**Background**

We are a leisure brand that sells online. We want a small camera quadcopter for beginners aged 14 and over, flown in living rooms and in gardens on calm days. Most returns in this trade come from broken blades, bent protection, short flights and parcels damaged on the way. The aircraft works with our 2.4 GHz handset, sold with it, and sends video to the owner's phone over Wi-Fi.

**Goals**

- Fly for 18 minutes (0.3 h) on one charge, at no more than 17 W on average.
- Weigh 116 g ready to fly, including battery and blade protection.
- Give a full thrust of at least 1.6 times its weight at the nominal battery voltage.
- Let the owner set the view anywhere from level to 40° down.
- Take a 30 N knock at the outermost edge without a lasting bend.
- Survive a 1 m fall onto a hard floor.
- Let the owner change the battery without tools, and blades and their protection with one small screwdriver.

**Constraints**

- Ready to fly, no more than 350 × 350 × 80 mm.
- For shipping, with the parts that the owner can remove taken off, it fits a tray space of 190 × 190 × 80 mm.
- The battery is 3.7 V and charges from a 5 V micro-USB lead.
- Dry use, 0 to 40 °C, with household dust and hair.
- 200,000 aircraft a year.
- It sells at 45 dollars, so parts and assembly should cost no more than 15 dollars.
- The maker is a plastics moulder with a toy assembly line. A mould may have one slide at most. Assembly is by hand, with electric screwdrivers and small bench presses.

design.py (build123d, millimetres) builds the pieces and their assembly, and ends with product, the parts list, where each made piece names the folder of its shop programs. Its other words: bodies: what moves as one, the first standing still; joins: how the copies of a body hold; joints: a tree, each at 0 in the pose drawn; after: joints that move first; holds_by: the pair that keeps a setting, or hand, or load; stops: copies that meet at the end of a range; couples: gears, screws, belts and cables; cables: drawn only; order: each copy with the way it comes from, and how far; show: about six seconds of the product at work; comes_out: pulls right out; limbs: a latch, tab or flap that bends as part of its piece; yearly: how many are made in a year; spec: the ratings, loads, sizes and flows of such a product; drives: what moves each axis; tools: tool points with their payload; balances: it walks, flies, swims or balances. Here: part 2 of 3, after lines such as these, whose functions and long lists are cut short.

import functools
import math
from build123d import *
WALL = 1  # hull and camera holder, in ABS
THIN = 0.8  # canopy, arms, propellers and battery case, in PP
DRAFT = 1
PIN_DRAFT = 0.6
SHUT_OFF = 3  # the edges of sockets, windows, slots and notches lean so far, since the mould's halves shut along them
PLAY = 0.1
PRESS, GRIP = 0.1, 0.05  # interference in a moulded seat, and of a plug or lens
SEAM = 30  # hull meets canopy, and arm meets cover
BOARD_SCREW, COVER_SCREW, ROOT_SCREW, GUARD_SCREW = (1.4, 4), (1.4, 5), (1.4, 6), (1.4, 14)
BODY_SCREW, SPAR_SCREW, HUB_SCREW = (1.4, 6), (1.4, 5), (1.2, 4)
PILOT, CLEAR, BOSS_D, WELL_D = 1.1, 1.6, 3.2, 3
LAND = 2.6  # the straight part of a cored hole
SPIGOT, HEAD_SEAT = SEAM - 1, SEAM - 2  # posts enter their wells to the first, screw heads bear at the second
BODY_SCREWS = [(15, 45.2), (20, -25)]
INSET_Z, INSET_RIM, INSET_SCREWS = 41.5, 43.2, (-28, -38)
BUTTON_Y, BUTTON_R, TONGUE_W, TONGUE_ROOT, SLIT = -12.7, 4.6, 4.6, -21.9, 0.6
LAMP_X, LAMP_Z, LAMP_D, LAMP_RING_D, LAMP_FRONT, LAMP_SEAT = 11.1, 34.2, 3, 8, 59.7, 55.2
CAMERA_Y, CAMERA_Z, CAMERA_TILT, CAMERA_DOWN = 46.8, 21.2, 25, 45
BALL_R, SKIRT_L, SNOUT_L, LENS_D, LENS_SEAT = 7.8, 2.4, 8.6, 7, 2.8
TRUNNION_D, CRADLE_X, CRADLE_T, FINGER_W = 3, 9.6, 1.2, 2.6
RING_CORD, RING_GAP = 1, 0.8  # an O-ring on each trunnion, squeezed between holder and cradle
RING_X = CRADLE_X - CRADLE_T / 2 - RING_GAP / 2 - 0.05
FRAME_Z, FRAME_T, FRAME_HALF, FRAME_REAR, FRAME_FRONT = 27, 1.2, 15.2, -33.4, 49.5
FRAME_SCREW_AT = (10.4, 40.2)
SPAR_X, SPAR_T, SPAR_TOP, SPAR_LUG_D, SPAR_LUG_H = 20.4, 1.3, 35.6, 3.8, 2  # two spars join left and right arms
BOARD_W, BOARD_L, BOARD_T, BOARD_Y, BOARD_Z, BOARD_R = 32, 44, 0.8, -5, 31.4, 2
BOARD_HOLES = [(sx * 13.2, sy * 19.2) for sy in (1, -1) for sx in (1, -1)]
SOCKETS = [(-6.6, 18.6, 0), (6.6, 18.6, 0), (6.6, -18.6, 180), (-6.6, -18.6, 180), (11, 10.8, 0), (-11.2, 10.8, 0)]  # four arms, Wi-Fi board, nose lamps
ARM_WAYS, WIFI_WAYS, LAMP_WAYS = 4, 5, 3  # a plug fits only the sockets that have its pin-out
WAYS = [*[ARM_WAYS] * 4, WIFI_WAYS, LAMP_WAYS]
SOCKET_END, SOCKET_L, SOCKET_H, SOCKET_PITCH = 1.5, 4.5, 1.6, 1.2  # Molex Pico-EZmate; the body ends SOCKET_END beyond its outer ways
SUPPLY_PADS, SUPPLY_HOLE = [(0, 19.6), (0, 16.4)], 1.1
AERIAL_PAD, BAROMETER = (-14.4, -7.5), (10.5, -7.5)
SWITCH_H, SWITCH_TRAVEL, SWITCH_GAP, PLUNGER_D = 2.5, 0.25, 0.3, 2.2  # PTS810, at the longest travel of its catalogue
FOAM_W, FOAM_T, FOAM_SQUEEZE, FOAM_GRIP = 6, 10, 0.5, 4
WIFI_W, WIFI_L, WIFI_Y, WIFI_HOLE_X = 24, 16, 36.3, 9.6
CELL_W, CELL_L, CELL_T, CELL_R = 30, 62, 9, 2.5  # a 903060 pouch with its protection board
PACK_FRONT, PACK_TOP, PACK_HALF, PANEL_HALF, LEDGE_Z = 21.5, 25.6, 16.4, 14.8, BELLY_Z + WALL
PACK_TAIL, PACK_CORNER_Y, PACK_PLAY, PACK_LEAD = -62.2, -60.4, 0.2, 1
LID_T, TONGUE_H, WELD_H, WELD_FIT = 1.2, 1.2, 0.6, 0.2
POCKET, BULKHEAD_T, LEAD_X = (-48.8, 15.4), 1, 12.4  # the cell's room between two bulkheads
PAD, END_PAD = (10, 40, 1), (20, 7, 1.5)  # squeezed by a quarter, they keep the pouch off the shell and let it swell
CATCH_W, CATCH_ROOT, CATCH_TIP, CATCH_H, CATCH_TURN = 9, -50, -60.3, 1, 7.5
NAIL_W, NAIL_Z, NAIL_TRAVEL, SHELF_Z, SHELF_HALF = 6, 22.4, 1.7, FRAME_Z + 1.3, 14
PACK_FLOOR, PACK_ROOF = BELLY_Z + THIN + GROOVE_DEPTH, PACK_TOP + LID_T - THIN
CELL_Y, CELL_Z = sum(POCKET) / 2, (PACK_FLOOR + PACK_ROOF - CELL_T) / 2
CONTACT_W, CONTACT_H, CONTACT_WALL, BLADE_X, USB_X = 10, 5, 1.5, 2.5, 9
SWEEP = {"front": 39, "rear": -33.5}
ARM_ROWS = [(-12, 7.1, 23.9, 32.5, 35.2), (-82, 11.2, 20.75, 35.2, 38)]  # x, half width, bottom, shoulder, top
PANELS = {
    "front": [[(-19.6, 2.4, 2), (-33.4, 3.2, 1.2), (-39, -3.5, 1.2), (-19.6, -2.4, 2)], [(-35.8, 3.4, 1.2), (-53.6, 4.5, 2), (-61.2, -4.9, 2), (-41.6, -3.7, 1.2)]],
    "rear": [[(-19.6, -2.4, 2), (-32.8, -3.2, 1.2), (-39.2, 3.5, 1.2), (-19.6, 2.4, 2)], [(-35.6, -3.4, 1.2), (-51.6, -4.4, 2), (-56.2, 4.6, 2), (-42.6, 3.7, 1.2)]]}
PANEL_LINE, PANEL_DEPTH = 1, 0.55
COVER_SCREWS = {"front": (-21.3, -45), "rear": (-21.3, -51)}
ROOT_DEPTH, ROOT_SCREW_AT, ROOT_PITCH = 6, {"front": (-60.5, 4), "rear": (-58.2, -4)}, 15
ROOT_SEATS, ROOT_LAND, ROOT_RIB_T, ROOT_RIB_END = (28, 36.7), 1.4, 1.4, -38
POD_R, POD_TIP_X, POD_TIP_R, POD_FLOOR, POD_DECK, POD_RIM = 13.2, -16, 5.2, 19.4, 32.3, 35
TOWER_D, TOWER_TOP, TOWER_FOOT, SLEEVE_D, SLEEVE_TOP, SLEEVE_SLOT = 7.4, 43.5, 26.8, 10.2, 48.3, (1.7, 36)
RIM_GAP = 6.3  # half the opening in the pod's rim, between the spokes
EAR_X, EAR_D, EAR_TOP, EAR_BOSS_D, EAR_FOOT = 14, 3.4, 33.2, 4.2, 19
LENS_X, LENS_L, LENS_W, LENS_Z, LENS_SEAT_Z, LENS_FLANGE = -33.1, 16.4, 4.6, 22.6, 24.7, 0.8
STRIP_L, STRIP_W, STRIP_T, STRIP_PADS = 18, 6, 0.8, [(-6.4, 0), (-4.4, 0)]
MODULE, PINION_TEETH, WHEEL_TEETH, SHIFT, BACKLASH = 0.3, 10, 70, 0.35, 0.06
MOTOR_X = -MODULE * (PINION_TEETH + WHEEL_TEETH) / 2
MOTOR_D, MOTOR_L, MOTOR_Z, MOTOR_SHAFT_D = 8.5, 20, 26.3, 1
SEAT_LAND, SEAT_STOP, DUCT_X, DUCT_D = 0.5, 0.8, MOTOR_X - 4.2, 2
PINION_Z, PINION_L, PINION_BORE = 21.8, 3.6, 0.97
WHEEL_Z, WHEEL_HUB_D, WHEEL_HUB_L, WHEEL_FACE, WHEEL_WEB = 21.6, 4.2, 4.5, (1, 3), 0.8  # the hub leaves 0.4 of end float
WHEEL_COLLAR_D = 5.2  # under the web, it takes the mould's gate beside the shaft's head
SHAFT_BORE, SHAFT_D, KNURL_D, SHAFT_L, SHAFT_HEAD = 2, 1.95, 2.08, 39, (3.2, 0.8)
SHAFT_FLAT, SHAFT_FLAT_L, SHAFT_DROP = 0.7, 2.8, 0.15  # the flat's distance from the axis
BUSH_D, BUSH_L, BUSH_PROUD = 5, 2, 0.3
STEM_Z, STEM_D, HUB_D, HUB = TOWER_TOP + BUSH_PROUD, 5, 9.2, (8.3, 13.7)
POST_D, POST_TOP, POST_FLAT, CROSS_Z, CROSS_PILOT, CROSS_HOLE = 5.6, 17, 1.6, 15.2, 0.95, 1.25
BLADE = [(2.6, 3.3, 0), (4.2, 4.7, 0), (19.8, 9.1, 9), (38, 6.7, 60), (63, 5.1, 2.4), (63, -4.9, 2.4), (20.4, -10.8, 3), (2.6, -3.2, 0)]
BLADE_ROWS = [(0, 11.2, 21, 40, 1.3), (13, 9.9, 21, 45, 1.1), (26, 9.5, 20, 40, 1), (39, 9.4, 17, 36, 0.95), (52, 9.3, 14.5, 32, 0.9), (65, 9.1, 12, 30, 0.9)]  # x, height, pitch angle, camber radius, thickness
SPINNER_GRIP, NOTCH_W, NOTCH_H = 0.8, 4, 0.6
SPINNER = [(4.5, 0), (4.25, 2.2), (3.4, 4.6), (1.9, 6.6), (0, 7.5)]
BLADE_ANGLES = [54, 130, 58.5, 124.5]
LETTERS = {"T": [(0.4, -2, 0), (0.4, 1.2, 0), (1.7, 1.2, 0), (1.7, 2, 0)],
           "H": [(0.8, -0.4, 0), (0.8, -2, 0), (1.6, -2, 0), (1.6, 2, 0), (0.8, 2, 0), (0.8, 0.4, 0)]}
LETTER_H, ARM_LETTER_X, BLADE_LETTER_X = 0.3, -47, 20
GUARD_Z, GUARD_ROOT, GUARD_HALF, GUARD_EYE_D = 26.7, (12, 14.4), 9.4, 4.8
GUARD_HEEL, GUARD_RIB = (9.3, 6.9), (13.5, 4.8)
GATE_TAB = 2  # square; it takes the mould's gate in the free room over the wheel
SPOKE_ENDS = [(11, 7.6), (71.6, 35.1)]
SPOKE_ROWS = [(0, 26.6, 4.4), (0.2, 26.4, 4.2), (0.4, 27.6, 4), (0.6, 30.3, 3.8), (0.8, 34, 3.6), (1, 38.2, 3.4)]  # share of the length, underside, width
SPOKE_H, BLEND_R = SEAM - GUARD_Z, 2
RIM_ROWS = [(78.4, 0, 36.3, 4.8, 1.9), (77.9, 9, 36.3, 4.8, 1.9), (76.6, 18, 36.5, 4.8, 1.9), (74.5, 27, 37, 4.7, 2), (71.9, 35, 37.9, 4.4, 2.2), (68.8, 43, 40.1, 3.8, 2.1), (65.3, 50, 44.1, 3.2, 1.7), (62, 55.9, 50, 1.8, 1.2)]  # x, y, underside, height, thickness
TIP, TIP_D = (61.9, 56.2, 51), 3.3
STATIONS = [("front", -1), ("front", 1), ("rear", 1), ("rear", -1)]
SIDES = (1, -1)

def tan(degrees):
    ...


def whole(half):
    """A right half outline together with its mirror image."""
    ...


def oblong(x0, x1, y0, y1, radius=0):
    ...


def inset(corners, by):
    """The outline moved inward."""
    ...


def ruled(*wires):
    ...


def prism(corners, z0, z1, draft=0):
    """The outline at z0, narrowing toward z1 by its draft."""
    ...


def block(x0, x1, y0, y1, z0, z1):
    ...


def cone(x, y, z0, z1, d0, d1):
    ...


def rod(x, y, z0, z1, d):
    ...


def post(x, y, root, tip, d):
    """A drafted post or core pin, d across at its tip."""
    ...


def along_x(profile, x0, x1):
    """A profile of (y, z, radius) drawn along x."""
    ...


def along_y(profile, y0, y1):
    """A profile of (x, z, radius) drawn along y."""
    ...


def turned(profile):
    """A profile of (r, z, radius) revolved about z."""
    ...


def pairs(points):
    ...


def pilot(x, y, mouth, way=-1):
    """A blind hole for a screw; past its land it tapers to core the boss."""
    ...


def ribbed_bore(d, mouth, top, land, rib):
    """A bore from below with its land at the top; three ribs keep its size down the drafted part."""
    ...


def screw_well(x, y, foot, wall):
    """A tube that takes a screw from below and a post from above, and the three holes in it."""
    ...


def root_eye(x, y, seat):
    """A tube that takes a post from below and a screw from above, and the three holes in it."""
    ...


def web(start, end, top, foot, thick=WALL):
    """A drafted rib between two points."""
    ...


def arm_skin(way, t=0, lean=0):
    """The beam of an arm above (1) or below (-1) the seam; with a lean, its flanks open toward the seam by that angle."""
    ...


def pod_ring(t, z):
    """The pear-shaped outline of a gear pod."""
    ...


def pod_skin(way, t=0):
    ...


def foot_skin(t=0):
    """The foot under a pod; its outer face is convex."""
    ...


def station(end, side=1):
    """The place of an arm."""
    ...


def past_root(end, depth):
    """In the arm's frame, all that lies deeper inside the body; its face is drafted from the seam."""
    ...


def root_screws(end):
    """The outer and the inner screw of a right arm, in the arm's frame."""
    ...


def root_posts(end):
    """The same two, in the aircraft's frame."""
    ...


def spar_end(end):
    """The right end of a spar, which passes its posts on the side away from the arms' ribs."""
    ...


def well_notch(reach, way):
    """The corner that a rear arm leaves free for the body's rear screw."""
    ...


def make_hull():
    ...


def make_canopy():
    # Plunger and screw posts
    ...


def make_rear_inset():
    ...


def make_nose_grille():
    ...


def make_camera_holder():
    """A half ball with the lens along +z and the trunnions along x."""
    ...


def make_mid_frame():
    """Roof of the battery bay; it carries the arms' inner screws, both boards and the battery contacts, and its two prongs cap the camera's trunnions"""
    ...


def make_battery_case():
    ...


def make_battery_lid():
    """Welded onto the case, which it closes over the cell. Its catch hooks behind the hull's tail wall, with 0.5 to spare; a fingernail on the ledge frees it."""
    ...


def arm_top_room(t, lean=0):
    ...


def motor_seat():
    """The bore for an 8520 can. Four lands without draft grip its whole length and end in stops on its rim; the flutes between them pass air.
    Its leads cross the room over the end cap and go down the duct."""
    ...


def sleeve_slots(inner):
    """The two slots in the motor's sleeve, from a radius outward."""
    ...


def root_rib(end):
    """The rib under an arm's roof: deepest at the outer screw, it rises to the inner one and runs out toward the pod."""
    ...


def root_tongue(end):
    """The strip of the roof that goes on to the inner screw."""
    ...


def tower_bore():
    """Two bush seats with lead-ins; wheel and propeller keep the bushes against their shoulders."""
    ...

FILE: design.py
@functools.cache
def arm_top(end, letter):
    """A right arm with the top of its pod, the shaft tower and the motor sleeve."""
    eyes = [root_eye(x, y, seat) for (x, y), seat in zip(root_screws(end), ROOT_SEATS)]
    under = arm_top_room(THIN / 2) + block(-80, 20, -15, 15, 20, SEAM)
    cap, slot_w = SLEEVE_D / 2, SLEEVE_SLOT[0]
    with BuildPart() as arm:
        add([arm_skin(1), pod_skin(1)])
        # Bevelled rim of the pod, open at both sides and between the spokes
        rim = ruled(pod_ring(0.1, POD_DECK), pod_ring(2.8, POD_RIM)) - ruled(pod_ring(3.7, POD_DECK), pod_ring(3.5, POD_RIM))
        rim -= along_x(whole([(RIM_GAP, POD_DECK, 0), (RIM_GAP + 1.5, POD_RIM + 1, 0)]), 4, 20)
        add(rim - along_y([(-2.6, POD_DECK, 0), (1.6, POD_DECK, 0), (2.4, POD_RIM + 1, 0), (-3.4, POD_RIM + 1, 0)], -20, 20) - block(-30, -14.6, -20, 20, SEAM, 40))
        # Tower, sleeve and the two cheeks between them
        add(post(0, 0, POD_DECK - 0.5, TOWER_TOP, TOWER_D))
        add(Pos(MOTOR_X, 0) * Rot(0, 0, 45) * turned([(0, POD_DECK - 0.5, 0), (cap + 0.2, POD_DECK - 0.5, 0), (cap, SLEEVE_TOP, 0.7), (0, SLEEVE_TOP, 0)]))
        add(post(DUCT_X, 0, POD_DECK, SLEEVE_TOP, DUCT_D + 2 * THIN - 0.2))
        cheek = [(0, TOWER_D / 2 - 0.1, 0), (MOTOR_X + 0.5, cap - 0.1, 0), (MOTOR_X + 0.5, 0.1 - cap, 0), (0, 0.1 - TOWER_D / 2, 0)]
        add(prism(cheek, TOWER_TOP, POD_DECK - 0.5, -PIN_DRAFT))
        add(prism([(-3.3, 3.15, 0.5), (MOTOR_X + cap + 0.2, 3.55, 0.5), (MOTOR_X + cap + 0.2, -3.55, 0.5), (-3.3, -3.15, 0.5)], TOWER_TOP + 0.1, POD_DECK, PIN_DRAFT), mode=Mode.SUBTRACT)
        add(cone(EAR_X, 0, SEAM, EAR_TOP, EAR_D + 0.1, EAR_D))
        add(prism(oblong(POD_R - 1.5, EAR_X, -1.3, 1.3), SEAM, EAR_TOP - 0.2, DRAFT))
        add(arm_top_room(THIN), mode=Mode.SUBTRACT)
        # Outlined panels
        (x0, *_, z0), (x1, *_, z1) = ARM_ROWS
        roof = Pos(0, 0, z0 - x0 * (z1 - z0) / (x1 - x0)) * Rot(0, math.degrees(math.atan((z1 - z0) / (x0 - x1))), 0)
        for panel in PANELS[end]:
            add(roof * (prism(inset(panel, -0.5), -0.6, -PANEL_DEPTH - THIN, 12) - prism(inset(panel, PANEL_LINE + 0.5), -0.6, -PANEL_DEPTH - THIN, -12)))
            add(roof * (prism(panel, 0.05, -PANEL_DEPTH, 20) - prism(inset(panel, PANEL_LINE), 0.05, -PANEL_DEPTH, -20)), mode=Mode.SUBTRACT)
        add(roof * Pos(ARM_LETTER_X, 0) * Rot(0, 0, 90) * prism(whole(LETTERS[letter]), -0.1, LETTER_H, 12))
        add(past_root(end, ROOT_DEPTH) - root_tongue(end), mode=Mode.SUBTRACT)
        # Inside
        hanging = [cone(0, 0, 40, TOWER_FOOT, TOWER_D + 0.3, TOWER_D - 0.4), cone(MOTOR_X, 0, 40, TOWER_FOOT, SLEEVE_D + 1.4, SLEEVE_D + 0.6), post(EAR_X, 0, 40, SEAM, EAR_D - 0.3)]
        hanging += [post(x, 0, 40, SPIGOT, BOSS_D) for x in COVER_SCREWS[end]] + [root_rib(end), eyes[0][0]]
        keeper = prism(oblong(LENS_X - 1.5, LENS_X + 2.5, -THIN / 2, THIN / 2), LENS_SEAT_Z + WALL + STRIP_T + PLAY, 40, -PIN_DRAFT)  # backs lamp strip and lens
        add([*[h & under for h in (*hanging, keeper)], eyes[1][0]])
        add([*motor_seat(), tower_bore()], mode=Mode.SUBTRACT)
        add(sleeve_slots(3), mode=Mode.SUBTRACT)
        with Locations((MOTOR_X, 0, SLEEVE_TOP)):
            add([Rot(0, 0, a) * prism(oblong(2.8, 4, -slot_w / 2, slot_w / 2), -1.8, 1.2) for a in (0, 180)], mode=Mode.SUBTRACT)
        add([pilot(x, 0, SPIGOT, 1) for x in COVER_SCREWS[end]], mode=Mode.SUBTRACT)
        add(rod(EAR_X, 0, SEAM, EAR_TOP, PILOT), mode=Mode.SUBTRACT)
        add([hole for _, holes in eyes for hole in holes], mode=Mode.SUBTRACT)
        if end == "rear":
            add(well_notch(BOSS_D / 2 + 0.35, 1), mode=Mode.SUBTRACT)
    return arm.part


def arm_cover_room(t, lean=0):
    return arm_skin(-1, t, lean) + pod_skin(-1, t) + foot_skin(t)


def guard_notch():
    """Its flanks and corners lean; between the corners, the guard's heels bear on an upright end."""
    x, half = GUARD_HEEL[0] - GRIP, GUARD_HALF + PLAY
    return prism(oblong(x, 40, -half, half), GUARD_Z, SEAM + 1, -SHUT_OFF) - block(0, x, 0.6 - half, half - 0.6, GUARD_Z, SEAM + 1)


def guard_stop(side):
    """A buttress in the gear cup, clear of the wheel, that one heel of the guard bears on"""
    x, y = GUARD_HEEL
    return prism([(x - GRIP, side * y, 0), (x - GRIP, side * POD_R, 0), (x - 1.6, side * POD_R, 0), (x - 1.6, side * (y + 1.4), 0), (x - 0.55, side * y, 0)], SEAM, POD_FLOOR, -PIN_DRAFT)


def lens_outline(grow):
    return oblong(-LENS_L / 2 - grow, LENS_L / 2 + grow, -LENS_W / 2 - grow, LENS_W / 2 + grow, 2 + grow)


@functools.cache
def arm_cover(end):
    """The underside of a right arm, with the closed gear cup and the foot."""
    inside = arm_cover_room(THIN / 2)
    wells = [screw_well(x, 0, POD_FLOOR - 0.2, THIN) for x in COVER_SCREWS[end]]
    with BuildPart() as cover:
        add([arm_skin(-1), pod_skin(-1), foot_skin()])
        add(arm_cover_room(THIN), mode=Mode.SUBTRACT)
        add(post(EAR_X, 0, GUARD_Z, EAR_FOOT, EAR_BOSS_D) - pod_skin(-1, THIN / 2))
        add([guard_stop(s) & inside for s in SIDES])
        add([guard_notch(), rod(EAR_X, 0, EAR_FOOT, GUARD_Z, CLEAR)], mode=Mode.SUBTRACT)
        add(prism(oblong(-2.4, 2.2, -1.2, 1.2, 0.3), 0, 0.7, 5), mode=Mode.SUBTRACT)
        # Screw wells, the seat of the lens, two props under the motor, and a rib that carries the shaft while its propeller is off
        add(web((0, -6), (0, 6), WHEEL_Z - SHAFT_HEAD[1] - SHAFT_DROP, 0, THIN) & inside)
        add([tube & inside for tube, _ in wells])
        add(Pos(LENS_X, 0) * prism(lens_outline(LENS_FLANGE), LENS_SEAT_Z, LENS_Z, -DRAFT) & inside)
        add([prism(oblong(MOTOR_X - 1.6, MOTOR_X - 0.6, *sorted((s * 2.9, s * 9))), MOTOR_Z, POD_FLOOR, -PIN_DRAFT) & inside for s in SIDES])
        add([hole for _, holes in wells for hole in holes], mode=Mode.SUBTRACT)
        add(Pos(LENS_X, 0) * prism(lens_outline(-GRIP / 2), LENS_Z - 1, LENS_SEAT_Z + 1), mode=Mode.SUBTRACT)
        add(past_root(end, 1.2), mode=Mode.SUBTRACT)
        if end == "rear":
            add(well_notch(WELL_D / 2 + WALL + 0.25, -1), mode=Mode.SUBTRACT)
    return cover.part


def make_front_right_arm():
    return arm_top("front", "H")


def make_rear_right_arm():
    return arm_top("rear", "T")


def make_front_left_arm():
    return mirror(arm_top("front", "T"), Plane.XZ)


def make_rear_left_arm():
    return mirror(arm_top("rear", "H"), Plane.XZ)


def make_front_right_cover():
    return arm_cover("front")


def make_rear_right_cover():
    return arm_cover("rear")


def make_front_left_cover():
    return mirror(arm_cover("front"), Plane.XZ)


def make_rear_left_cover():
    return mirror(arm_cover("rear"), Plane.XZ)


def make_lamp_lens():
    """Its flange stands on z = 0."""
    with BuildPart() as lens:
        add(prism(lens_outline(LENS_FLANGE), 0, WALL))
        add([prism(lens_outline(0), 0, -WALL), prism(lens_outline(0), -WALL, LENS_Z - LENS_SEAT_Z, 5)])
        add(prism(lens_outline(-WALL), WALL, LENS_Z - LENS_SEAT_Z + WALL, 2), mode=Mode.SUBTRACT)
    return lens.part


def spoke_rows(side):
    """Each station of a spoke: the middle of its underside, its width, and the way across it."""
    a, b = (Vector(x, side * y) for x, y in SPOKE_ENDS)
    across = (b - a).normalized().cross(Vector(0, 0, 1))
    return [(a + (b - a) * share + Vector(0, 0, z), width, across) for share, z, width in SPOKE_ROWS]


def blend_rows(side):
    """The stations of the flare by which a spoke runs into the rim; they tilt with the rim's underside."""
    (before, *_), (end, width, _) = spoke_rows(side)[-2:]
    (x0, y0, *_), (*_, thick), (x1, y1, *_) = RIM_ROWS[3:6]
    way, across, reach = (before - end).normalized(), Vector(side * (x0 - x1), y0 - y1).normalized(), thick / 2 - 0.7
    angles = [math.radians(a) for a in (0, 30, 55, 80)]
    return [(end + way * (reach + BLEND_R * (1 - math.sin(a))), width - 0.1 + 2 * BLEND_R * (1 - math.cos(a)), across - Vector(0, 0, side * 0.15 * math.sin(a))) for a in angles]


def rim_rows():
    """Each station of the rim: the middle of its underside, its height and thickness, and the way across it."""
    rows = [*[(x, -y, *rest) for x, y, *rest in RIM_ROWS[:0:-1]], *RIM_ROWS]
    ways = [Vector(*rows[min(k + 1, len(rows) - 1)][:2]) - Vector(*rows[max(k - 1, 0)][:2]) for k in range(len(rows))]
    return [(Vector(*r[:3]), r[3], r[4], way.normalized().cross(Vector(0, 0, 1))) for r, way in zip(rows, ways)]


def bar_section(at, across, width, z0, z1, draft=2.5):
    top = width - 2 * (z1 - z0) * tan(draft)
    return Wire.make_polygon([at + across * (w / 2) + Vector(0, 0, z) for w, z in ((width, z0), (top, z1), (-top, z1), (-width, z0))])


@functools.cache
def make_guard():
    with BuildPart() as guard:
        add(Solid.make_loft([bar_section(at, across, thick, 0, high) for at, high, thick, across in rim_rows()]))
        for s in SIDES:
            spoke = Solid.make_loft([bar_section(at, across, width, 0.15, SPOKE_H - 0.1) for at, width, across in spoke_rows(s)])
            add(spoke - rod(0, 0, 20, 35, 2 * POD_R + 0.6))
            add(Solid.make_loft([bar_section(at, across, width, 0.4, SPOKE_H - 0.35) for at, width, across in blend_rows(s)]))
            with Locations((TIP[0], s * TIP[1], TIP[2])):
                Sphere(TIP_D / 2)
        # The root sits in the notch of the gear cup, under the pod's rim
        root = turned([(GUARD_ROOT[0], GUARD_Z, 0), (GUARD_ROOT[1], GUARD_Z, 0), (GUARD_ROOT[1] - 0.08, SEAM, 0), (GUARD_ROOT[0] + 0.08, SEAM, 0)])
        x, y = GUARD_HEEL
        root = Rot(0, 0, 180) * root + [block(x - 1, x + 2, s * y, s * (y + 1.4), GUARD_Z, SEAM) for s in SIDES]
        add(root & prism(oblong(x, 20, -GUARD_HALF, GUARD_HALF), GUARD_Z, SEAM, DRAFT))
        add([cone(x, y, GUARD_Z, SEAM, 1.3, 1.2) for y, x in pairs([GUARD_RIB[::-1]])])
        add(cone(EAR_X, 0, GUARD_Z, SEAM, GUARD_EYE_D, GUARD_EYE_D - 0.15))
        add(prism(oblong(GUARD_HEEL[0], EAR_X, -GATE_TAB / 2, GATE_TAB / 2), GUARD_Z, GUARD_Z + GATE_TAB, DRAFT))
        add(rod(EAR_X, 0, GUARD_Z, SEAM, CLEAR), mode=Mode.SUBTRACT)
    return guard.part


# ---------------------------------------------------------------- rotors

def gear_outline(teeth, shift):
    """Involute teeth at 20 degrees, the first on +x."""
    pitch, angle = MODULE * teeth / 2, math.radians(20)
    base, root, tip = pitch * math.cos(angle), pitch - MODULE * (1.25 - shift), pitch + MODULE * (0.95 + shift)

    def half_tooth(r):
        roll = math.acos(min(base / r, 1))
        return (MODULE * (math.pi / 2 + 2 * shift * math.tan(angle)) - BACKLASH / 2) / (2 * pitch) + math.tan(angle) - angle - math.tan(roll) + roll

    def at(r, turn, side):
        return Vector(r * math.cos(turn + side * half_tooth(r)), r * math.sin(turn + side * half_tooth(r)))

    start, step, edges = max(base, root), 2 * math.pi / teeth, []
    for k in range(teeth):
        turn = k * step
        for side in (-1, 1):
            edges.append(Edge.make_three_point_arc(*[at(r, turn, side) for r in (start, (start + tip) / 2, tip)]))
            if root < base:
                edges.append(Edge.make_line(at(root, turn, side), at(base, turn, side)))
        edges.append(Edge.make_three_point_arc(at(tip, turn, -1), at(tip, turn, 0), at(tip, turn, 1)))
        edges.append(Edge.make_three_point_arc(at(root, turn, 1), at(root, turn + step / 2, 0), at(root, turn + step, -1)))
    return Face(Wire(edges))


def make_pinion():
    with BuildPart() as pinion:
        extrude(gear_outline(PINION_TEETH, SHIFT), PINION_L, dir=(0, 0, 1))
        add([rod(0, 0, 0, PINION_L, PINION_BORE), cone(0, 0, PINION_L - 0.3, PINION_L, PINION_BORE, MOTOR_SHAFT_D + 0.2)], mode=Mode.SUBTRACT)
    return pinion.part


def make_spur_wheel():
    low, high = WHEEL_FACE
    rim = MODULE * WHEEL_TEETH - 3
    with BuildPart() as wheel:
        extrude(Pos(0, 0, low) * gear_outline(WHEEL_TEETH, -SHIFT), high - low, dir=(0, 0, 1))
        add(cone(0, 0, low + WHEEL_WEB, high, rim - 0.1, rim), mode=Mode.SUBTRACT)
        add([post(0, 0, low, 0, WHEEL_COLLAR_D), post(0, 0, low, WHEEL_HUB_L, WHEEL_HUB_D)])
        with BuildSketch(Plane.XY.offset(low)):
            with PolarLocations(5.6, 6):
                Circle(2.2)
        extrude(amount=WHEEL_WEB, mode=Mode.SUBTRACT)
        add([rod(0, 0, 0, WHEEL_HUB_L, SHAFT_BORE), cone(0, 0, 0, 0.3, SHAFT_BORE + 0.6, SHAFT_BORE)], mode=Mode.SUBTRACT)
    return wheel.part


def shaft_profile(journal=SHAFT_D):
    head_d, head_l = SHAFT_HEAD
    knurl = WHEEL_HUB_L - 0.6
    return [(0, -head_l), (head_d / 2 - 0.2, -head_l), (head_d / 2, 0.2 - head_l), (head_d / 2, 0), (KNURL_D / 2, 0), (KNURL_D / 2, knurl), (journal / 2, knurl + 0.2), (journal / 2, SHAFT_L - 0.3), (journal / 2 - 0.2, SHAFT_L), (0, SHAFT_L)]


def make_rotor_shaft():
    """The head carries the lift; the wheel is pressed on the knurl above it. The flat drives the propeller and lines up its screw."""
    with BuildPart() as shaft:
        with BuildSketch(Plane.XZ):
            Polygon(*shaft_profile(), align=None)
        revolve(axis=Axis.Z)
        with Locations(Plane.XZ * Pos(0, STEM_Z + CROSS_Z - WHEEL_Z)):
            Cylinder(CROSS_HOLE / 2, 4, mode=Mode.SUBTRACT)
        add(block(-1, 1, SHAFT_FLAT, 1, SHAFT_L - SHAFT_FLAT_L, SHAFT_L), mode=Mode.SUBTRACT)
    return shaft.part


def bush_profile(bore=SHAFT_BORE):
    r, lead = BUSH_D / 2, 0.2
    return [(bore / 2, 0), (r - 2 * lead, 0), (r - lead, lead), (r, lead), (r, BUSH_L - lead), (r - lead, BUSH_L - lead), (r - 2 * lead, BUSH_L), (bore / 2, BUSH_L)]


def make_bush():
    with BuildPart() as bush:
        with BuildSketch(Plane.XZ):
            Polygon(*bush_profile(), align=None)
        revolve(axis=Axis.Z)
    return bush.part


def camber(row, y, share):
    """A point of a blade section; share is 1 on its upper face, -1 on the lower and 0 between them."""
    x, z, pitch, radius, thick = row
    chord = 13.5 - 0.1 * x
    return Vector(x, y, z + y * tan(pitch) - y ** 2 / (2 * radius) + share * thick / 2 * (1 - 0.25 * ((y - 1) / chord) ** 2))


def blade_section(row):
    reach = 14.5 - 0.11 * row[0]
    upper, lower = ([camber(row, y, share) for y in (-reach, 0, reach)] for share in SIDES)
    return Wire([Edge.make_three_point_arc(*upper), Edge.make_line(upper[2], lower[2]), Edge.make_three_point_arc(*lower[::-1]), Edge.make_line(lower[0], upper[0])])


def cross_hole(length):
    return Plane.XZ * rod(0, CROSS_Z, POST_D / 2 + 0.5, -length, CROSS_PILOT)


@functools.cache
def propeller(letter):
    low, high = HUB
    r, stem = HUB_D / 2, STEM_D / 2
    waist = BLADE_ROWS[0][1] - 0.4
    with BuildPart() as prop:
        skin = Solid.make_loft([blade_section(row) for row in BLADE_ROWS])
        blade = skin & prism(BLADE, 0, high + 2)
        mark = (Pos(0, 0, LETTER_H) * skin) & (Pos(BLADE_LETTER_X, 0) * prism(whole(LETTERS[letter]), 0, high + 2))  # on both blades, for balance
        root_rib = along_y([(4, low + 1.2, 0), (15, 10.1, 0), (4, 11.4, 0)], 1.1, 2)
        with PolarLocations(0, 2):
            add([blade, root_rib, mark])
        add(rod(0, 0, low - 2, high, HUB_D - THIN), mode=Mode.SUBTRACT)
        hub = [(0, 0, 0), (stem - 0.1, 0, 0), (stem + 0.05, high - 1.1, 0), (r - THIN - 0.1, high - 1.1, 0), (r - THIN, low, 0), (r - 0.05, low, 0), (r, waist, 0), (r - 0.08, high, 0),
               (POST_D / 2, high, 0), (POST_D / 2, high + LAND, 0), (POST_D / 2 - 0.3, POST_TOP, 0), (0, POST_TOP, 0)]
        add(Rot(0, 0, 100) * turned(hub))
        flat = block(-1, 1, SHAFT_FLAT + 0.03, 2, POST_TOP - LAND, POST_TOP)
        add([ribbed_bore(SHAFT_BORE, 0, POST_TOP, LAND, 0.5) - flat, cone(0, 0, 0, 0.3, SHAFT_BORE + 1, SHAFT_BORE + 0.4)], mode=Mode.SUBTRACT)
        # The cross screw holds the lift as a pin in shear; the spinner covers it and keeps it in
        add([along_x([(POST_FLAT + 0.03, high, 0), (POST_FLAT - 0.03, POST_TOP + 0.1, 0), (4, POST_TOP + 0.1, 0), (4, high, 0)], -3, 3), cross_hole(3)], mode=Mode.SUBTRACT)
    return prop.part


def make_propeller_anticlockwise():
    return propeller("H")


def make_propeller_clockwise():
    return mirror(propeller("T"), Plane.YZ)


def nail_notch():
    return prism(oblong(-NOTCH_W / 2, NOTCH_W / 2, -5, -3.6), 0, NOTCH_H, SHUT_OFF)


def make_spinner():
    """Only the top of its bore grips the post, so that a fingernail in the notch lifts it off."""
    bore, depth = (POST_D - PRESS) / 2, POST_TOP - HUB[1] + 0.2
    with BuildPart() as spinner:
        with BuildSketch(Plane.XZ):
            with BuildLine():
                Spline(*SPINNER, tangents=((-0.03, 1), (-1, 0.2)))
                Polyline(SPINNER[-1], (0, 6.5), (1.3, 5.9), (bore - 0.2, depth + 0.6), (bore, depth - 0.2), (bore, LAND - SPINNER_GRIP), (bore + 0.15, LAND - SPINNER_GRIP - 0.3), (bore + 0.2, 0), SPINNER[0])
            make_face()
        revolve(axis=Axis.Z)
        add(nail_notch(), mode=Mode.SUBTRACT)
    return spinner.part


# ---------------------------------------------------------------- boards and foam

def make_flight_board():
    with BuildPart() as board:
        with BuildSketch():
            RectangleRounded(BOARD_W, BOARD_L, BOARD_R)
            with Locations(*BOARD_HOLES):
                Circle(CLEAR / 2, mode=Mode.SUBTRACT)
        extrude(amount=BOARD_T)
    return board.part


def make_lamp_strip():
    with BuildPart() as strip:
        with BuildSketch():
            RectangleRounded(STRIP_L, STRIP_W, BOARD_R)
        extrude(amount=STRIP_T)
    return strip.part


def make_cell_pad():
    with BuildPart() as pad:
        with BuildSketch():
            RectangleRounded(*PAD[:2], 1)
        extrude(amount=PAD[2])
    return pad.part


def make_end_pad():
    with BuildPart() as pad:
        with BuildSketch():
            RectangleRounded(*END_PAD[:2], 1)
        extrude(amount=END_PAD[2])
    return pad.part


def make_barometer_foam():
    with BuildPart() as foam:
        with BuildSketch():
            RectangleRounded(FOAM_W, FOAM_W, 1)
        extrude(amount=FOAM_T)
    return foam.part


# ---------------------------------------------------------------- bought parts

def make_screw(d, length):
    head, high = round(1.9 * d, 1), 0.83 * d
    with BuildPart() as screw:
        add(turned([(0, -length, 0), (0.1 * d, -length, 0), (d / 2, 0.8 * d - length, 0), (d / 2, 0, 0), (head / 2, 0, 0), (head / 2, 0.58 * high, 0), (0.34 * head, high, 0), (0, high, 0)]))
        with BuildSketch(Plane.XY.offset(high)):
            Rectangle(0.55 * head, 0.14 * head)
            Rectangle(0.14 * head, 0.55 * head)
        extrude(amount=-0.6 * high, mode=Mode.SUBTRACT)
    return screw.part


def make_motor():
    """The can stands on z = 0, with the shaft below."""
    r = MOTOR_D / 2
    with BuildPart() as can:
        add(turned([(0.52, -0.5, 0), (1.5, -0.5, 0), (1.5, 0, 0), (r, 0, 0.3), (r, MOTOR_L, 0.3), (0, MOTOR_L, 0), (0, MOTOR_L - 2, 0), (0.52, MOTOR_L - 2, 0)]))
    return can.part


def make_motor_rotor():
    with BuildPart() as rotor:
        add(rod(0, 0, PINION_Z - MOTOR_Z, MOTOR_L - 2.05, MOTOR_SHAFT_D))
    return rotor.part


def make_nose_lamp():
    with BuildPart() as lamp:
        add(turned([(0, 0, 0), (1.9, 0, 0), (1.9, 1, 0), (LAMP_D / 2, 1, 0), (LAMP_D / 2, 5.16, 1.45), (0, 5.16, 0)]))
        add([block(s * 1, s * 1.5, -0.25, 0.25, -4, 0) for s in SIDES])
    return lamp.part


def make_camera():
    with BuildPart() as camera:
        add(block(-3.7, 3.7, -3.7, 3.7, LENS_SEAT - 2.6, LENS_SEAT))
        add(turned([(0, LENS_SEAT, 0), (LENS_D / 2, LENS_SEAT, 0), (LENS_D / 2, SNOUT_L + 0.4, 0.3), (2.8, SNOUT_L + 0.4, 0), (1.6, SNOUT_L - 0.3, 0), (0.9, SNOUT_L + 0.1, 1), (0, SNOUT_L + 0.1, 0)]))
    return camera.part


def make_friction_ring():
    with BuildPart() as o_ring:
        Torus((TRUNNION_D + RING_CORD) / 2, RING_CORD / 2)
    return o_ring.part


def make_wifi_board():
    with BuildPart() as module:
        add(prism(oblong(-WIFI_W / 2, WIFI_W / 2, -WIFI_L / 2, WIFI_L / 2, 1), 0, BOARD_T))
        add([block(-6.5, 6.5, -5, 3.5, BOARD_T, BOARD_T + 1.8), block(-4, 4, 5, WIFI_L / 2, BOARD_T, BOARD_T + 1.1)])
        add([rod(s * WIFI_HOLE_X, 0, 0, BOARD_T, CLEAR) for s in SIDES], mode=Mode.SUBTRACT)
    return module.part


def socket_width(ways):
    return SOCKET_PITCH * (ways - 1) + 2 * SOCKET_END


def plug_body(ways, grip=0):
    half = socket_width(ways) / 2
    x, y = half - 0.6 + grip / 2, SOCKET_L / 2 - 0.6 + grip / 2
    return block(-x, x, -y, y, 0.3, SOCKET_H) + block(1 - half, half - 1, 0, SOCKET_L / 2, 0.3, SOCKET_H)

def make_socket(ways=ARM_WAYS):
    """The plug is pressed in from above, and its leads leave toward +y."""
    with BuildPart() as socket:
        Box(socket_width(ways), SOCKET_L, SOCKET_H, align=(Align.CENTER, Align.CENTER, Align.MIN))
        add(plug_body(ways), mode=Mode.SUBTRACT)
    return socket.part


def make_plug(ways=ARM_WAYS):
    with BuildPart() as plug:
        add(plug_body(ways, GRIP))
    return plug.part


def make_switch():
    with BuildPart() as switch:
        Box(4.2, 3.2, SWITCH_H - 0.8, align=(Align.CENTER, Align.CENTER, Align.MIN))
        add(rod(0, 0, 0.6 - SWITCH_TRAVEL, SWITCH_H, 2.3), mode=Mode.SUBTRACT)
    return switch.part


def make_switch_button():
    with BuildPart() as button:
        add(rod(0, 0, 0.6, SWITCH_H, 2.2))
    return button.part


def make_cell():
    with BuildPart() as cell:
        Box(CELL_W, CELL_L, CELL_T, align=(Align.CENTER, Align.CENTER, Align.MIN))
        fillet(cell.edges().filter_by(Axis.Y), CELL_R)
    return cell.part


def contact_blades(gap):
    """Two blades of unlike height, which key the poles."""
    return [block(s * BLADE_X - 0.3 - gap, s * BLADE_X + 0.3 + gap, -4 - gap, 0.5, -CONTACT_H / 2 - h - gap, -CONTACT_H / 2 + h + gap) for s, h in zip(SIDES, (1.6, 1.2))]


def make_pack_socket():
    """Its face is y = 0 and its top z = 0."""
    with BuildPart() as socket:
        add([block(-CONTACT_W / 2, CONTACT_W / 2, -5, 0, -CONTACT_H, 0), block(-CONTACT_W / 2 - 0.8, CONTACT_W / 2 + 0.8, -2.2, -1.1, -CONTACT_H, 0)])
        add(contact_blades(0.02), mode=Mode.SUBTRACT)
    return socket.part


def make_bay_contacts():
    with BuildPart() as contacts:
        add([block(-CONTACT_W / 2, CONTACT_W / 2, 0.1, 3.5, -CONTACT_H, 0), *contact_blades(0)])
        add([block(-CONTACT_W / 2 - 1, CONTACT_W / 2 + 1, y0, y1, -CONTACT_H, 0) for y0, y1 in ((0.1, 0.75), (0.85 + CONTACT_WALL, 3.5))])
    return contacts.part


def make_charger():
    """A micro-B socket on its board; the mouth is y = 0 and the top z = 0."""
    with BuildPart() as charger:
        add([block(-4.3, 4.3, 1.5, 11.5, -3.5, -2.7), block(-3.8, 3.8, 0, 5.5, -2.7, 0), block(-1.5, 1.5, 7.5, 9.2, -2.7, -1.6)])
        add(along_y([(3.45, -0.4, 0), (3.45, -1.5, 0), (2.7, -2.3, 0), (-2.7, -2.3, 0), (-3.45, -1.5, 0), (-3.45, -0.4, 0)], 0, 3.6), mode=Mode.SUBTRACT)
    return charger.part


# ---------------------------------------------------------------- places

ARMS = [station(end, side) for end, side in STATIONS]
ROTORS = [Location(arm.position, (0, 0, angle)) for arm, angle in zip(ARMS, BLADE_ANGLES)]
UPWARD = Rot(180, 0, 0)
CAMERA = Pos(0, CAMERA_Y, CAMERA_Z) * Rot(-90 - CAMERA_TILT, 0, 0)
BOARD_TOP = Pos(0, BOARD_Y, BOARD_Z + BOARD_T)
PLUGS = [BOARD_TOP * Pos(x, y) * Rot(0, 0, turn) for x, y, turn in SOCKETS]
STRIP = Pos(LENS_X, 0, LENS_SEAT_Z + WALL + STRIP_T) * UPWARD
NOSE_LAMPS = [Pos(s * LAMP_X, LAMP_SEAT - 1, LAMP_Z) * Rot(-90, 0, 0) for s in SIDES]
CONTACTS = Pos(0, PACK_FRONT, PACK_TOP)
CHARGER = Pos(USB_X, PACK_TAIL + 0.8, PACK_TOP)


def cross_screw(k):
    """The clockwise propellers are mirrored end for end, so the screw enters all four from +y."""
    return ROTORS[k] * Pos(0, POST_FLAT + 0.03, STEM_Z + CROSS_Z) * Rot(-90, 0, 0)


if __name__ == "__main__":
    guard, lens, strip, bush, motor, rotor = make_guard(), make_lamp_lens(), make_lamp_strip(), make_bush(), make_motor(), make_motor_rotor()
    pinion, wheel, shaft, spinner = make_pinion(), make_spur_wheel(), make_rotor_shaft(), make_spinner()
    clockwise, anticlockwise, socket, plug, lamp = make_propeller_clockwise(), make_propeller_anticlockwise(), make_socket(), make_plug(), make_nose_lamp()
    o_ring, cell_pad, end_pad = make_friction_ring(), make_cell_pad(), make_end_pad()
    board_screw, cover_screw, root_screw, guard_screw = (make_screw(*size) for size in (BOARD_SCREW, COVER_SCREW, ROOT_SCREW, GUARD_SCREW))
    body_screw, spar_screw, hub_screw = (make_screw(*size) for size in (BODY_SCREW, SPAR_SCREW, HUB_SCREW))
    assembly = Compound(children=[
        Location() * make_hull(),  # Hull-1
        Location() * make_canopy(),  # Canopy-1
        Location() * make_rear_inset(),  # Rear inset-1
        Location() * make_nose_grille(),  # Nose grille-1
        Location() * make_mid_frame(),  # Mid frame-1
        *[place * lamp for place in NOSE_LAMPS],  # Nose lamp
        CAMERA * make_camera_holder(),  # Camera holder-1
        CAMERA * make_camera(),  # Camera-1
        *[CAMERA * Pos(s * RING_X, 0) * Rot(0, 90, 0) * o_ring for s in SIDES],  # Friction ring
        Pos(0, WIFI_Y, BOARD_Z) * make_wifi_board(),  # Wi-Fi board-1
        Pos(0, BOARD_Y, BOARD_Z) * make_flight_board(),  # Flight board-1
        *[place * socket for place in PLUGS[:4]],  # Socket
        *[place * plug for place in PLUGS[:4]],  # Plug
        PLUGS[4] * make_socket(WIFI_WAYS),  # Wi-Fi socket-1
        PLUGS[4] * make_plug(WIFI_WAYS),  # Wi-Fi plug-1
        PLUGS[5] * make_socket(LAMP_WAYS),  # Lamp socket-1
        PLUGS[5] * make_plug(LAMP_WAYS),  # Lamp plug-1
        Pos(0, BUTTON_Y, BOARD_Z + BOARD_T) * make_switch(),  # Power switch-1
        Pos(0, BUTTON_Y, BOARD_Z + BOARD_T) * make_switch_button(),  # Switch button-1
        BOARD_TOP * Pos(*BAROMETER) * make_barometer_foam(),  # Barometer foam-1
        CONTACTS * make_bay_contacts(),  # Bay contacts-1
        Location() * make_battery_case(),  # Battery case-1
        Location() * make_battery_lid(),  # Battery lid-1
        *[Pos(0, CELL_Y, z) * cell_pad for z in (PACK_FLOOR, PACK_ROOF - PAD[2])],  # Cell pad
        *[Pos(0, y, CELL_Z + CELL_T / 2) * Rot(-90 * s, 0, 0) * end_pad for y, s in zip(POCKET, SIDES)],  # End pad
        Pos(0, CELL_Y, CELL_Z) * make_cell(),  # Cell-1
        CONTACTS * make_pack_socket(),  # Pack socket-1
        CHARGER * make_charger(),  # Charger-1
        ARMS[0] * make_front_left_arm(),  # Front left arm-1
        ARMS[1] * make_front_right_arm(),  # Front right arm-1
        ARMS[2] * make_rear_right_arm(),  # Rear right arm-1
        ARMS[3] * make_rear_left_arm(),  # Rear left arm-1
        ARMS[0] * make_front_left_cover(),  # Front left cover-1
        ARMS[1] * make_front_right_cover(),  # Front right cover-1
        ARMS[2] * make_rear_right_cover(),  # Rear right cover-1
        ARMS[3] * make_rear_left_cover(),  # Rear left cover-1
        *[arm * guard for arm in ARMS],  # Guard
        *[arm * Pos(LENS_X, 0, LENS_SEAT_Z) * lens for arm in ARMS],  # Lamp lens
        *[arm * STRIP * strip for arm in ARMS],  # Lamp strip
        *[arm * Pos(0, 0, z) * bush for arm in ARMS for z in (TOWER_FOOT - BUSH_PROUD, STEM_Z - BUSH_L)],  # Bush
        *[arm * Pos(MOTOR_X, 0, MOTOR_Z) * motor for arm in ARMS],  # Motor
        *[arm * Pos(MOTOR_X, 0, MOTOR_Z) * rotor for arm in ARMS],  # Motor rotor
        *[arm * Pos(MOTOR_X, 0, PINION_Z) * Rot(0, 0, 180 / PINION_TEETH) * pinion for arm in ARMS],  # Pinion
        *[arm * Pos(0, 0, WHEEL_Z) * wheel for arm in ARMS],  # Spur wheel
        *[place * Pos(0, 0, WHEEL_Z) * shaft for place in ROTORS],  # Rotor shaft
        *[place * Pos(0, 0, STEM_Z) * clockwise for place in ROTORS[::2]],  # Propeller clockwise
        *[place * Pos(0, 0, STEM_Z) * anticlockwise for place in ROTORS[1::2]],  # Propeller anticlockwise
        *[place * Pos(0, 0, STEM_Z + HUB[1]) * Rot(0, 0, 180) * spinner for place in ROTORS],  # Spinner
        *[cross_screw(k) * hub_screw for k in range(4)],  # Hub screw
        *[arm * Pos(x, 0, HEAD_SEAT) * UPWARD * cover_screw for arm, (end, _) in zip(ARMS, STATIONS) for x in COVER_SCREWS[end]],  # Cover screw
        *[arm * Pos(EAR_X, 0, EAR_FOOT) * UPWARD * guard_screw for arm in ARMS],  # Guard screw
        *[Pos(side * x, y, seat + ROOT_LAND) * root_screw for end, side in STATIONS for (x, y), seat in zip(root_posts(end), ROOT_SEATS)],  # Root screw
        *[Pos(x, y, FRAME_Z + FRAME_T) * board_screw for x, y in pairs([FRAME_SCREW_AT])],  # Frame screw
        *[Pos(x, y, FRAME_Z + SPAR_LUG_H) * spar_screw for x, y in pairs(map(spar_end, SWEEP))],  # Spar screw
        *[BOARD_TOP * Pos(x, y) * board_screw for x, y in BOARD_HOLES],  # Board screw
        *[Pos(s * WIFI_HOLE_X, WIFI_Y, BOARD_Z + BOARD_T) * board_screw for s in SIDES],  # Board screw
        *[Pos(0, y, INSET_Z) * UPWARD * board_screw for y in INSET_SCREWS],  # Inset screw
        *[Pos(x, y, HEAD_SEAT) * UPWARD * body_screw for x, y in pairs(BODY_SCREWS)],  # Body screw
    ])


# ---------------------------------------------------------------- product

GREY, DARK, BLACK = "#8a8a8a plastic", "#474747 plastic", "#242424 plastic"
CORNERS = ["Front left", "Front right", "Rear right", "Rear left"]
PROPELLERS = ["Propeller clockwise-1", "Propeller anticlockwise-1", "Propeller clockwise-2", "Propeller anticlockwise-2"]
RATIO = WHEEL_TEETH / PINION_TEETH
UP, DOWN = [0, 0, 1], [0, 0, -1]
MOTOR = "coreless brushed motor 8520, 3.7 V, 2 A, 17500 rpm/V"
SWITCH = "tactile switch PTS810, 1.6 N, 50 mA"


def made(name, material, finish):
    return {name: {"folder": name.lower().replace(" ", "_"), "material": material, "finish": finish}}


def tapping(size):
    return {"bought": "TAPPING %gx%g" % size}


def connector(socket, plug, ways):
    return {socket: {"bought": f"Molex Pico-EZmate header 78171-000{ways}, 2 A", "finish": "white plastic", "grams": round(0.0125 * ways, 2)},
            plug: {"bought": f"Molex Pico-EZmate plug 78172-000{ways}, 2 A", "finish": "black plastic", "grams": round(0.01 * ways, 2)}}


def copies(name, *numbers):
    return [f"{name}-{n}" for n in numbers]


def point(place, *at):
    return [round(v, 2) for v in (place * Pos(*at)).position]


def heading(place, *way):
    return [round(v, 3) for v in ((place * Pos(*way)).position - place.position).normalized()]


def stop(place, at, way, body="frame"):
    return [body, point(place, *at), heading(place, *way)]


def cable(d, colour, *through):
    return {"d": d, "finish": f"{colour} plastic", "through": list(through)}


def into_plug(number, way):
    """The last stop of a lead, on one of a plug's ways, counted from 0."""
    return stop(PLUGS[number], (SOCKET_PITCH * (way - (WAYS[number] - 1) / 2), SOCKET_L / 2, 1), (0, -1, 0))


def arm_leads(k):
    """The motor's pair leaves its end cap and comes down the duct. With the lamp's pair it passes the screw posts on the side away from the root's rib, and crosses the spar's low end."""
    (end, side), arm = STATIONS[k], ARMS[k]
    inward, (first, second), top = (-1, 0, 0), COVER_SCREWS[end], MOTOR_Z + MOTOR_L
    fore, (x, y) = math.copysign(1, SWEEP[end]), spar_end(end)
    free = -side * fore
    colours = ("red", "blue") if k % 2 == 0 else ("white", "black")
    leads = []
    for s, colour, (pad, _) in zip(SIDES, colours, STRIP_PADS):
        motor = [stop(arm, (MOTOR_X - 1.5, s * 0.35, top), (-1, 0, 0.8)), stop(arm, (MOTOR_X - 3.3, s * 0.35, top + 0.75), inward), stop(arm, (DUCT_X - 0.5, s * 0.35, top - 0.8), DOWN),
                 stop(arm, (DUCT_X - 0.5, s * 0.35, 34.4), DOWN), stop(arm, (first, free * 3.4 + s * 0.35, 31.5), inward)]
        lamp = [stop(arm * STRIP, (pad, 0, 0), DOWN)]
        for d, shade, start, way, z in ((0.6, colour, motor, 1.5 - s * 1.5, 33.9), (0.5, "red" if s > 0 else "black", lamp, 1.5 - s * 0.5, 33.2)):
            leads.append(cable(d, shade, *start, stop(arm, (second, free * 3.4 + s * 0.35, z - 1.5), inward), stop(Pos(side * x, y, z) * Rot(*arm.orientation), (0, s * 0.35, 0), inward),
                               stop(Location(), (side * 12.5, y - fore * (2.6 + s * free * 0.35), z), (-side, 0, 0)), into_plug(k, way)))
    return leads


def body_leads():
    here, board, back, ahead = Location(), BOARD_TOP, (0, -1, 0), (0, 1, 0)
    cell_end, wifi, front = CELL_Y + CELL_L / 2, Pos(0, WIFI_Y, BOARD_Z + BOARD_T), spar_end("front")[1]
    leads = [cable(0.2, "amber", stop(CAMERA, (0, 0, LENS_SEAT - 2.6), DOWN, "camera"), stop(here, (0, 41.6, 26.8), (0, 0.1, 1)), stop(here, (0, 44, 30.3), ahead), stop(here, (0, 46.2, 31.6), UP), stop(wifi, (0, WIFI_L / 2, 0.6), back))]
    for s, colour, pad in zip(SIDES, ("red", "black"), SUPPLY_PADS):
        leads.append(cable(1.2, colour, stop(CONTACTS, (s * BLADE_X, 3.5, -3.8), ahead), stop(here, (s * 2, 28.6, 25.6), UP), stop(here, (s * 0.8, 26.4, 33.4), UP), stop(here, (s * 0.8, front - 1.5, 38), back), stop(board, (*pad, 0), DOWN)))
        leads.append(cable(1.2, colour, stop(here, (s * LEAD_X, cell_end, 23.6), ahead, "battery"), stop(here, (s * (LEAD_X - 3.4), POCKET[1] + 3, 23.4), (-s, 0, 0), "battery"), stop(CONTACTS, (s * CONTACT_W / 2, -3.5, -2.5), (-s, 0, 0), "battery")))
        x, z = LEAD_X + 0.7 + s * 0.3, CELL_Z + CELL_T
        leads.append(cable(0.5, colour, stop(here, (x, cell_end - 1.5, z - 0.1), (0, -1, 0.3), "battery"), stop(here, (x, cell_end - 6, z + 0.3), back, "battery"), stop(here, (x, POCKET[0] + 1.2, z + 0.3), back, "battery"),
                           stop(here, (x, POCKET[0] - 1, PACK_TOP - 0.6), (0, -1, -0.3), "battery"), stop(CHARGER, (3 + s * 0.5, 8, -2.7), DOWN, "battery")))
    # The nose lamps' outer legs, the anodes, have a lead each; a link joins the cathodes, which share the middle way
    for way, (s, leg, colour) in enumerate(((-1, -1, "red"), (-1, 1, "black"), (1, 1, "red"))):
        leads.append(cable(0.5, colour, stop(NOSE_LAMPS[s < 0], (leg * 1.25, 0, -4), DOWN), stop(here, (s * 10.6 + leg * 0.4, 44, 36.5), back), stop(here, (-12.5 + leg * 0.35 + s * 0.7, 25, 39.6), back),
                           stop(here, (SOCKETS[5][0] + SOCKET_PITCH * (way - 1), 13, 35), (0, -1, -0.4)), into_plug(5, way)))
    leads.append(cable(0.5, "black", stop(NOSE_LAMPS[0], (-1.5, 0, -3), (-1, 0, 0)), stop(NOSE_LAMPS[1], (1.5, 0, -3), (-1, 0, 0))))
    # The Wi-Fi plug's outermost way stays empty
    for way, colour in enumerate(("red", "black", "yellow", "white")):
        x = SOCKET_PITCH * (way - 2)
        leads.append(cable(0.5, colour, stop(wifi, (4.3 + x / 2, 1.5 - WIFI_L / 2, 0), UP), stop(here, (4.7 + x / 2, front, 37.4), back), stop(here, (SOCKETS[4][0] + x, 13, 35), (0, -1, -0.4)), into_plug(4, way)))
    leads.append(cable(0.6, "grey", stop(board, (*AERIAL_PAD, 0), UP), stop(here, (-16, -7, 38), ahead), stop(here, (-17, 19, 39.5), ahead)))
    leads.append(cable(0.6, "grey", stop(wifi, (-4.5, 1.5 - WIFI_L / 2, 0), UP), stop(here, (-4, front, 40), back), stop(here, (-2, 2, 41), back)))
    return leads


def put(names, way=None, travel=30):
    return {"put": [names] if isinstance(names, str) else names, **({"from": way, "travel": travel} if way else {})}


def arm_steps(k):
    n, corner = k + 1, CORNERS[k]
    return [
        {"group": f"motor {n}", "steps": [put([f"Motor-{n}", f"Motor rotor-{n}"]), put(f"Pinion-{n}", DOWN, 6)]},
        {"group": f"shaft {n}", "steps": [put(f"Rotor shaft-{n}"), put(f"Spur wheel-{n}", UP, 42)]},
        {"group": f"cover {n}", "steps": [put(f"{corner} cover-1"), put(f"Lamp lens-{n}", UP, 10), put(f"Lamp strip-{n}", UP, 10)]},
        {"group": f"arm {n}", "steps": [put(f"{corner} arm-1"), put(f"Bush-{2 * n - 1}", DOWN, 5), put(f"Bush-{2 * n}", UP, 8), put(f"@motor {n}", DOWN, 24), put(f"@shaft {n}", DOWN, 38),
                                        put(f"@cover {n}", DOWN, 14), put(copies("Cover screw", 2 * n - 1, 2 * n), DOWN, 16)]}]


def rotor_steps(k):
    n = k + 1
    return [put(f"Guard-{n}", heading(ARMS[k], 1, 0, 0), 12), put(f"Guard screw-{n}", DOWN, 16), put(PROPELLERS[k], UP, 20), put(f"Hub screw-{n}", heading(cross_screw(k), *UP), 8), put(f"Spinner-{n}", UP, 6)]


FOUR = range(1, 5)
CELL_PADS = [*copies("Cell pad", 1, 2), *copies("End pad", 1, 2)]
ALL_SOCKETS, ALL_PLUGS = [*copies("Socket", *FOUR), "Wi-Fi socket-1", "Lamp socket-1"], [*copies("Plug", *FOUR), "Wi-Fi plug-1", "Lamp plug-1"]
product = {
    "name": "Swift camera quadcopter",
    "yearly": 200000,
    "pieces": {
        **made("Hull", "ABS", DARK), **made("Canopy", "PP", GREY), **made("Rear inset", "PP", "#111111 plastic"), **made("Nose grille", "PP", GREY),
        **made("Mid frame", "ABS", BLACK), **made("Camera holder", "ABS", "#111111 plastic"), **made("Battery case", "PP", DARK), **made("Battery lid", "PP", DARK),
        **{name: piece for corner in CORNERS for kind in ("arm", "cover") for name, piece in made(f"{corner} {kind}", "PP", BLACK).items()},
        **made("Guard", "PP", "#161616 plastic"), **made("Lamp lens", "SAN", "clear"), **made("Spinner", "PP", GREY),
        **made("Propeller clockwise", "PP", GREY), **made("Propeller anticlockwise", "PP", GREY),
        **made("Pinion", "PA6", "white plastic"), **made("Spur wheel", "acetal (POM)", "white plastic"),
        **made("Rotor shaft", "stainless steel 304", "stainless steel"), **made("Bush", "sintered bronze", "bronze"),
        **made("Flight board", "FR4", "green plastic"), **made("Lamp strip", "FR4", "white plastic"),
        **made("Barometer foam", "foam", "black foam"), **made("Cell pad", "foam", "black foam"), **made("End pad", "foam", "black foam"),
        "Motor": {"bought": MOTOR, "material": "steel", "finish": "nickel", "grams": 4.6},
        "Motor rotor": {"bought": MOTOR, "material": "steel", "finish": "steel", "grams": 0.14},
        "Cell": {"bought": "lithium polymer pouch cell 903060, 3.7 V 1600 mAh 15C, with protection board and thermistor", "finish": "aluminium", "grams": 27},
        "Charger": {"bought": "switching USB charger module, micro-B, 5 V 0.7 A, 0.3 W of loss", "finish": "steel", "grams": 0.6},
        "Pack socket": {"bought": "battery blade socket, 2 poles, 10 A", "finish": "black plastic", "grams": 0.4},
        "Bay contacts": {"bought": "battery blade header, 2 poles, 10 A", "finish": "black plastic", "grams": 0.4},
        "Camera": {"bought": "720p camera module with flat lead, 3.3 V 0.2 W", "finish": "#2a2540 plastic", "grams": 0.6},
        "Wi-Fi board": {"bought": "Wi-Fi video module, 3.7 V 0.6 W", "finish": "green plastic", "grams": 1.5},
        "Nose lamp": {"bought": "LED 3", "finish": "clear"},
        "Friction ring": {"bought": f"ORING {TRUNNION_D}x{RING_CORD}"},
        **connector("Socket", "Plug", ARM_WAYS), **connector("Wi-Fi socket", "Wi-Fi plug", WIFI_WAYS), **connector("Lamp socket", "Lamp plug", LAMP_WAYS),
        "Power switch": {"bought": SWITCH, "finish": "steel", "grams": 0.05},
        "Switch button": {"bought": SWITCH, "finish": "black plastic", "grams": 0.01},
        "Hub screw": tapping(HUB_SCREW), "Cover screw": tapping(COVER_SCREW), "Guard screw": tapping(GUARD_SCREW), "Root screw": tapping(ROOT_SCREW),
        "Frame screw": tapping(BOARD_SCREW), "Spar screw": tapping(SPAR_SCREW), "Board screw": tapping(BOARD_SCREW), "Inset screw": tapping(BOARD_SCREW), "Body screw": tapping(BODY_SCREW),
    },
    "bodies": {
        "frame": ["Hull-1"],
        **{f"rotor {n}": [f"Rotor shaft-{n}", f"Spur wheel-{n}", PROPELLERS[n - 1], f"Hub screw-{n}", f"Spinner-{n}"] for n in FOUR},
        **{f"armature {n}": [f"Motor rotor-{n}", f"Pinion-{n}"] for n in FOUR},
        "camera": ["Camera holder-1", "Camera-1", *copies("Friction ring", 1, 2)],
        "battery": ["Battery case-1", "Battery lid-1", *CELL_PADS, "Cell-1", "Pack socket-1", "Charger-1"],
        "switch button": ["Switch button-1"],
    },
    "joins": [
        *[[f"Bush-{2 * n - low}", f"{CORNERS[n - 1]} arm-1", "press"] for n in FOUR for low in (1, 0)],
        *[[f"Motor-{n}", f"{CORNERS[n - 1]} arm-1", "press"] for n in FOUR],
        *[[f"Pinion-{n}", f"Motor rotor-{n}", "press"] for n in FOUR],
        *[[f"Spur wheel-{n}", f"Rotor shaft-{n}", "press"] for n in FOUR],
        *[[f"Spinner-{n}", PROPELLERS[n - 1], "press"] for n in FOUR],
        *[[f"Lamp lens-{n}", f"{CORNERS[n - 1]} cover-1", "press"] for n in FOUR],
        *[[f"Lamp strip-{n}", f"Lamp lens-{n}", "glue"] for n in FOUR],
        *[[lamp, "Nose grille-1", "press"] for lamp in copies("Nose lamp", 1, 2)],
        *[[socket, "Flight board-1", "solder"] for socket in ALL_SOCKETS],
        *[[plug, socket, "press"] for plug, socket in zip(ALL_PLUGS, ALL_SOCKETS)],
        ["Power switch-1", "Flight board-1", "solder"], ["Camera-1", "Camera holder-1", "glue"], ["Bay contacts-1", "Mid frame-1", "glue"],
        # The lid is welded ultrasonically and shuts in cell, socket and charger; foam keeps it off the cell
        ["Battery lid-1", "Battery case-1", "weld"], *[[pad, "Cell-1", "glue"] for pad in CELL_PADS],
    ],
    "joints": [
        *[{"name": f"{CORNERS[n - 1].lower()} rotor", "type": "hinge", "on": "frame", "moves": f"rotor {n}", "at": point(ARMS[n - 1], 0, 0, TOWER_TOP), "axis": UP} for n in FOUR],
        *[{"name": f"{CORNERS[n - 1].lower()} motor", "type": "hinge", "on": "frame", "moves": f"armature {n}", "at": point(ARMS[n - 1], MOTOR_X, 0, MOTOR_Z), "axis": UP} for n in FOUR],
        {"name": "camera tilt", "type": "hinge", "on": "frame", "moves": "camera", "at": [0, CAMERA_Y, CAMERA_Z], "axis": [-1, 0, 0], "range": [-CAMERA_TILT, CAMERA_DOWN - CAMERA_TILT], "holds_by": ["Friction ring-1", "Hull-1"]},
        {"name": "battery slide", "type": "slide", "on": "frame", "moves": "battery", "at": [0, CELL_Y, CELL_Z], "axis": [0, -1, 0], "range": [0, 86], "comes_out": True, "after": {"battery catch": CATCH_TURN}},
        # The canopy's tongue bends and presses the switch with its plunger; only the switch's own travel is listed
        {"name": "switch travel", "type": "slide", "on": "frame", "moves": "switch button", "at": [0, BUTTON_Y, BOARD_Z + SWITCH_H], "axis": DOWN, "range": [0, SWITCH_TRAVEL]},
    ],
    "limbs": [
        {"name": "battery catch", "of": "Battery lid-1", "box": [[-CATCH_W / 2 - 0.4, PACK_TAIL, NAIL_Z - 0.5], [CATCH_W / 2 + 0.4, CATCH_ROOT, FRAME_Z + CATCH_H + 0.3]], "at": [0, CATCH_ROOT, PACK_TOP + LID_T / 2], "axis": [1, 0, 0], "range": [0, CATCH_TURN]},
    ],
    "stops": [
        {"joint": "camera tilt", "at": -CAMERA_TILT, "between": ["Camera holder-1", "Hull-1"]},
        {"joint": "camera tilt", "at": CAMERA_DOWN - CAMERA_TILT, "between": ["Camera holder-1", "Mid frame-1"]},
        {"joint": "battery slide", "at": 0, "between": ["Battery case-1", "Hull-1"]},
    ],
    "couples": [{"follows": f"{CORNERS[n - 1].lower()} motor", "drive": f"{CORNERS[n - 1].lower()} rotor", "ratio": -RATIO, "between": [f"Pinion-{n}", f"Spur wheel-{n}"]} for n in FOUR],
    # A motor gives 0.7 mN m at 1.4 A and 1 mN m at its limit of 2 A, through 70:10 at 88%. A propeller hovers at 4,770 rpm, 4 mN m and 1.3 A.
    # From 3.7 V, less the drop over 60 milliohm in the supply and 60 in each branch, it reaches 5,900 rpm, 6.1 mN m and 51 g: together 1.55 times the weight (1.4 from 3.5 V; from a fuller cell the 2 A limit stops it at 1.56)
    "drives": [{"joint": f"{CORNERS[n - 1].lower()} rotor", "by": [f"Motor-{n}", f"Motor rotor-{n}"], "rated": 0.0043, "peak": 0.0062, "speed": 35400} for n in FOUR],
    "tools": [{"on": "Camera-1", "at": point(CAMERA, 0, 0, SNOUT_L), "payload_kg": 0}],
    "balances": True,
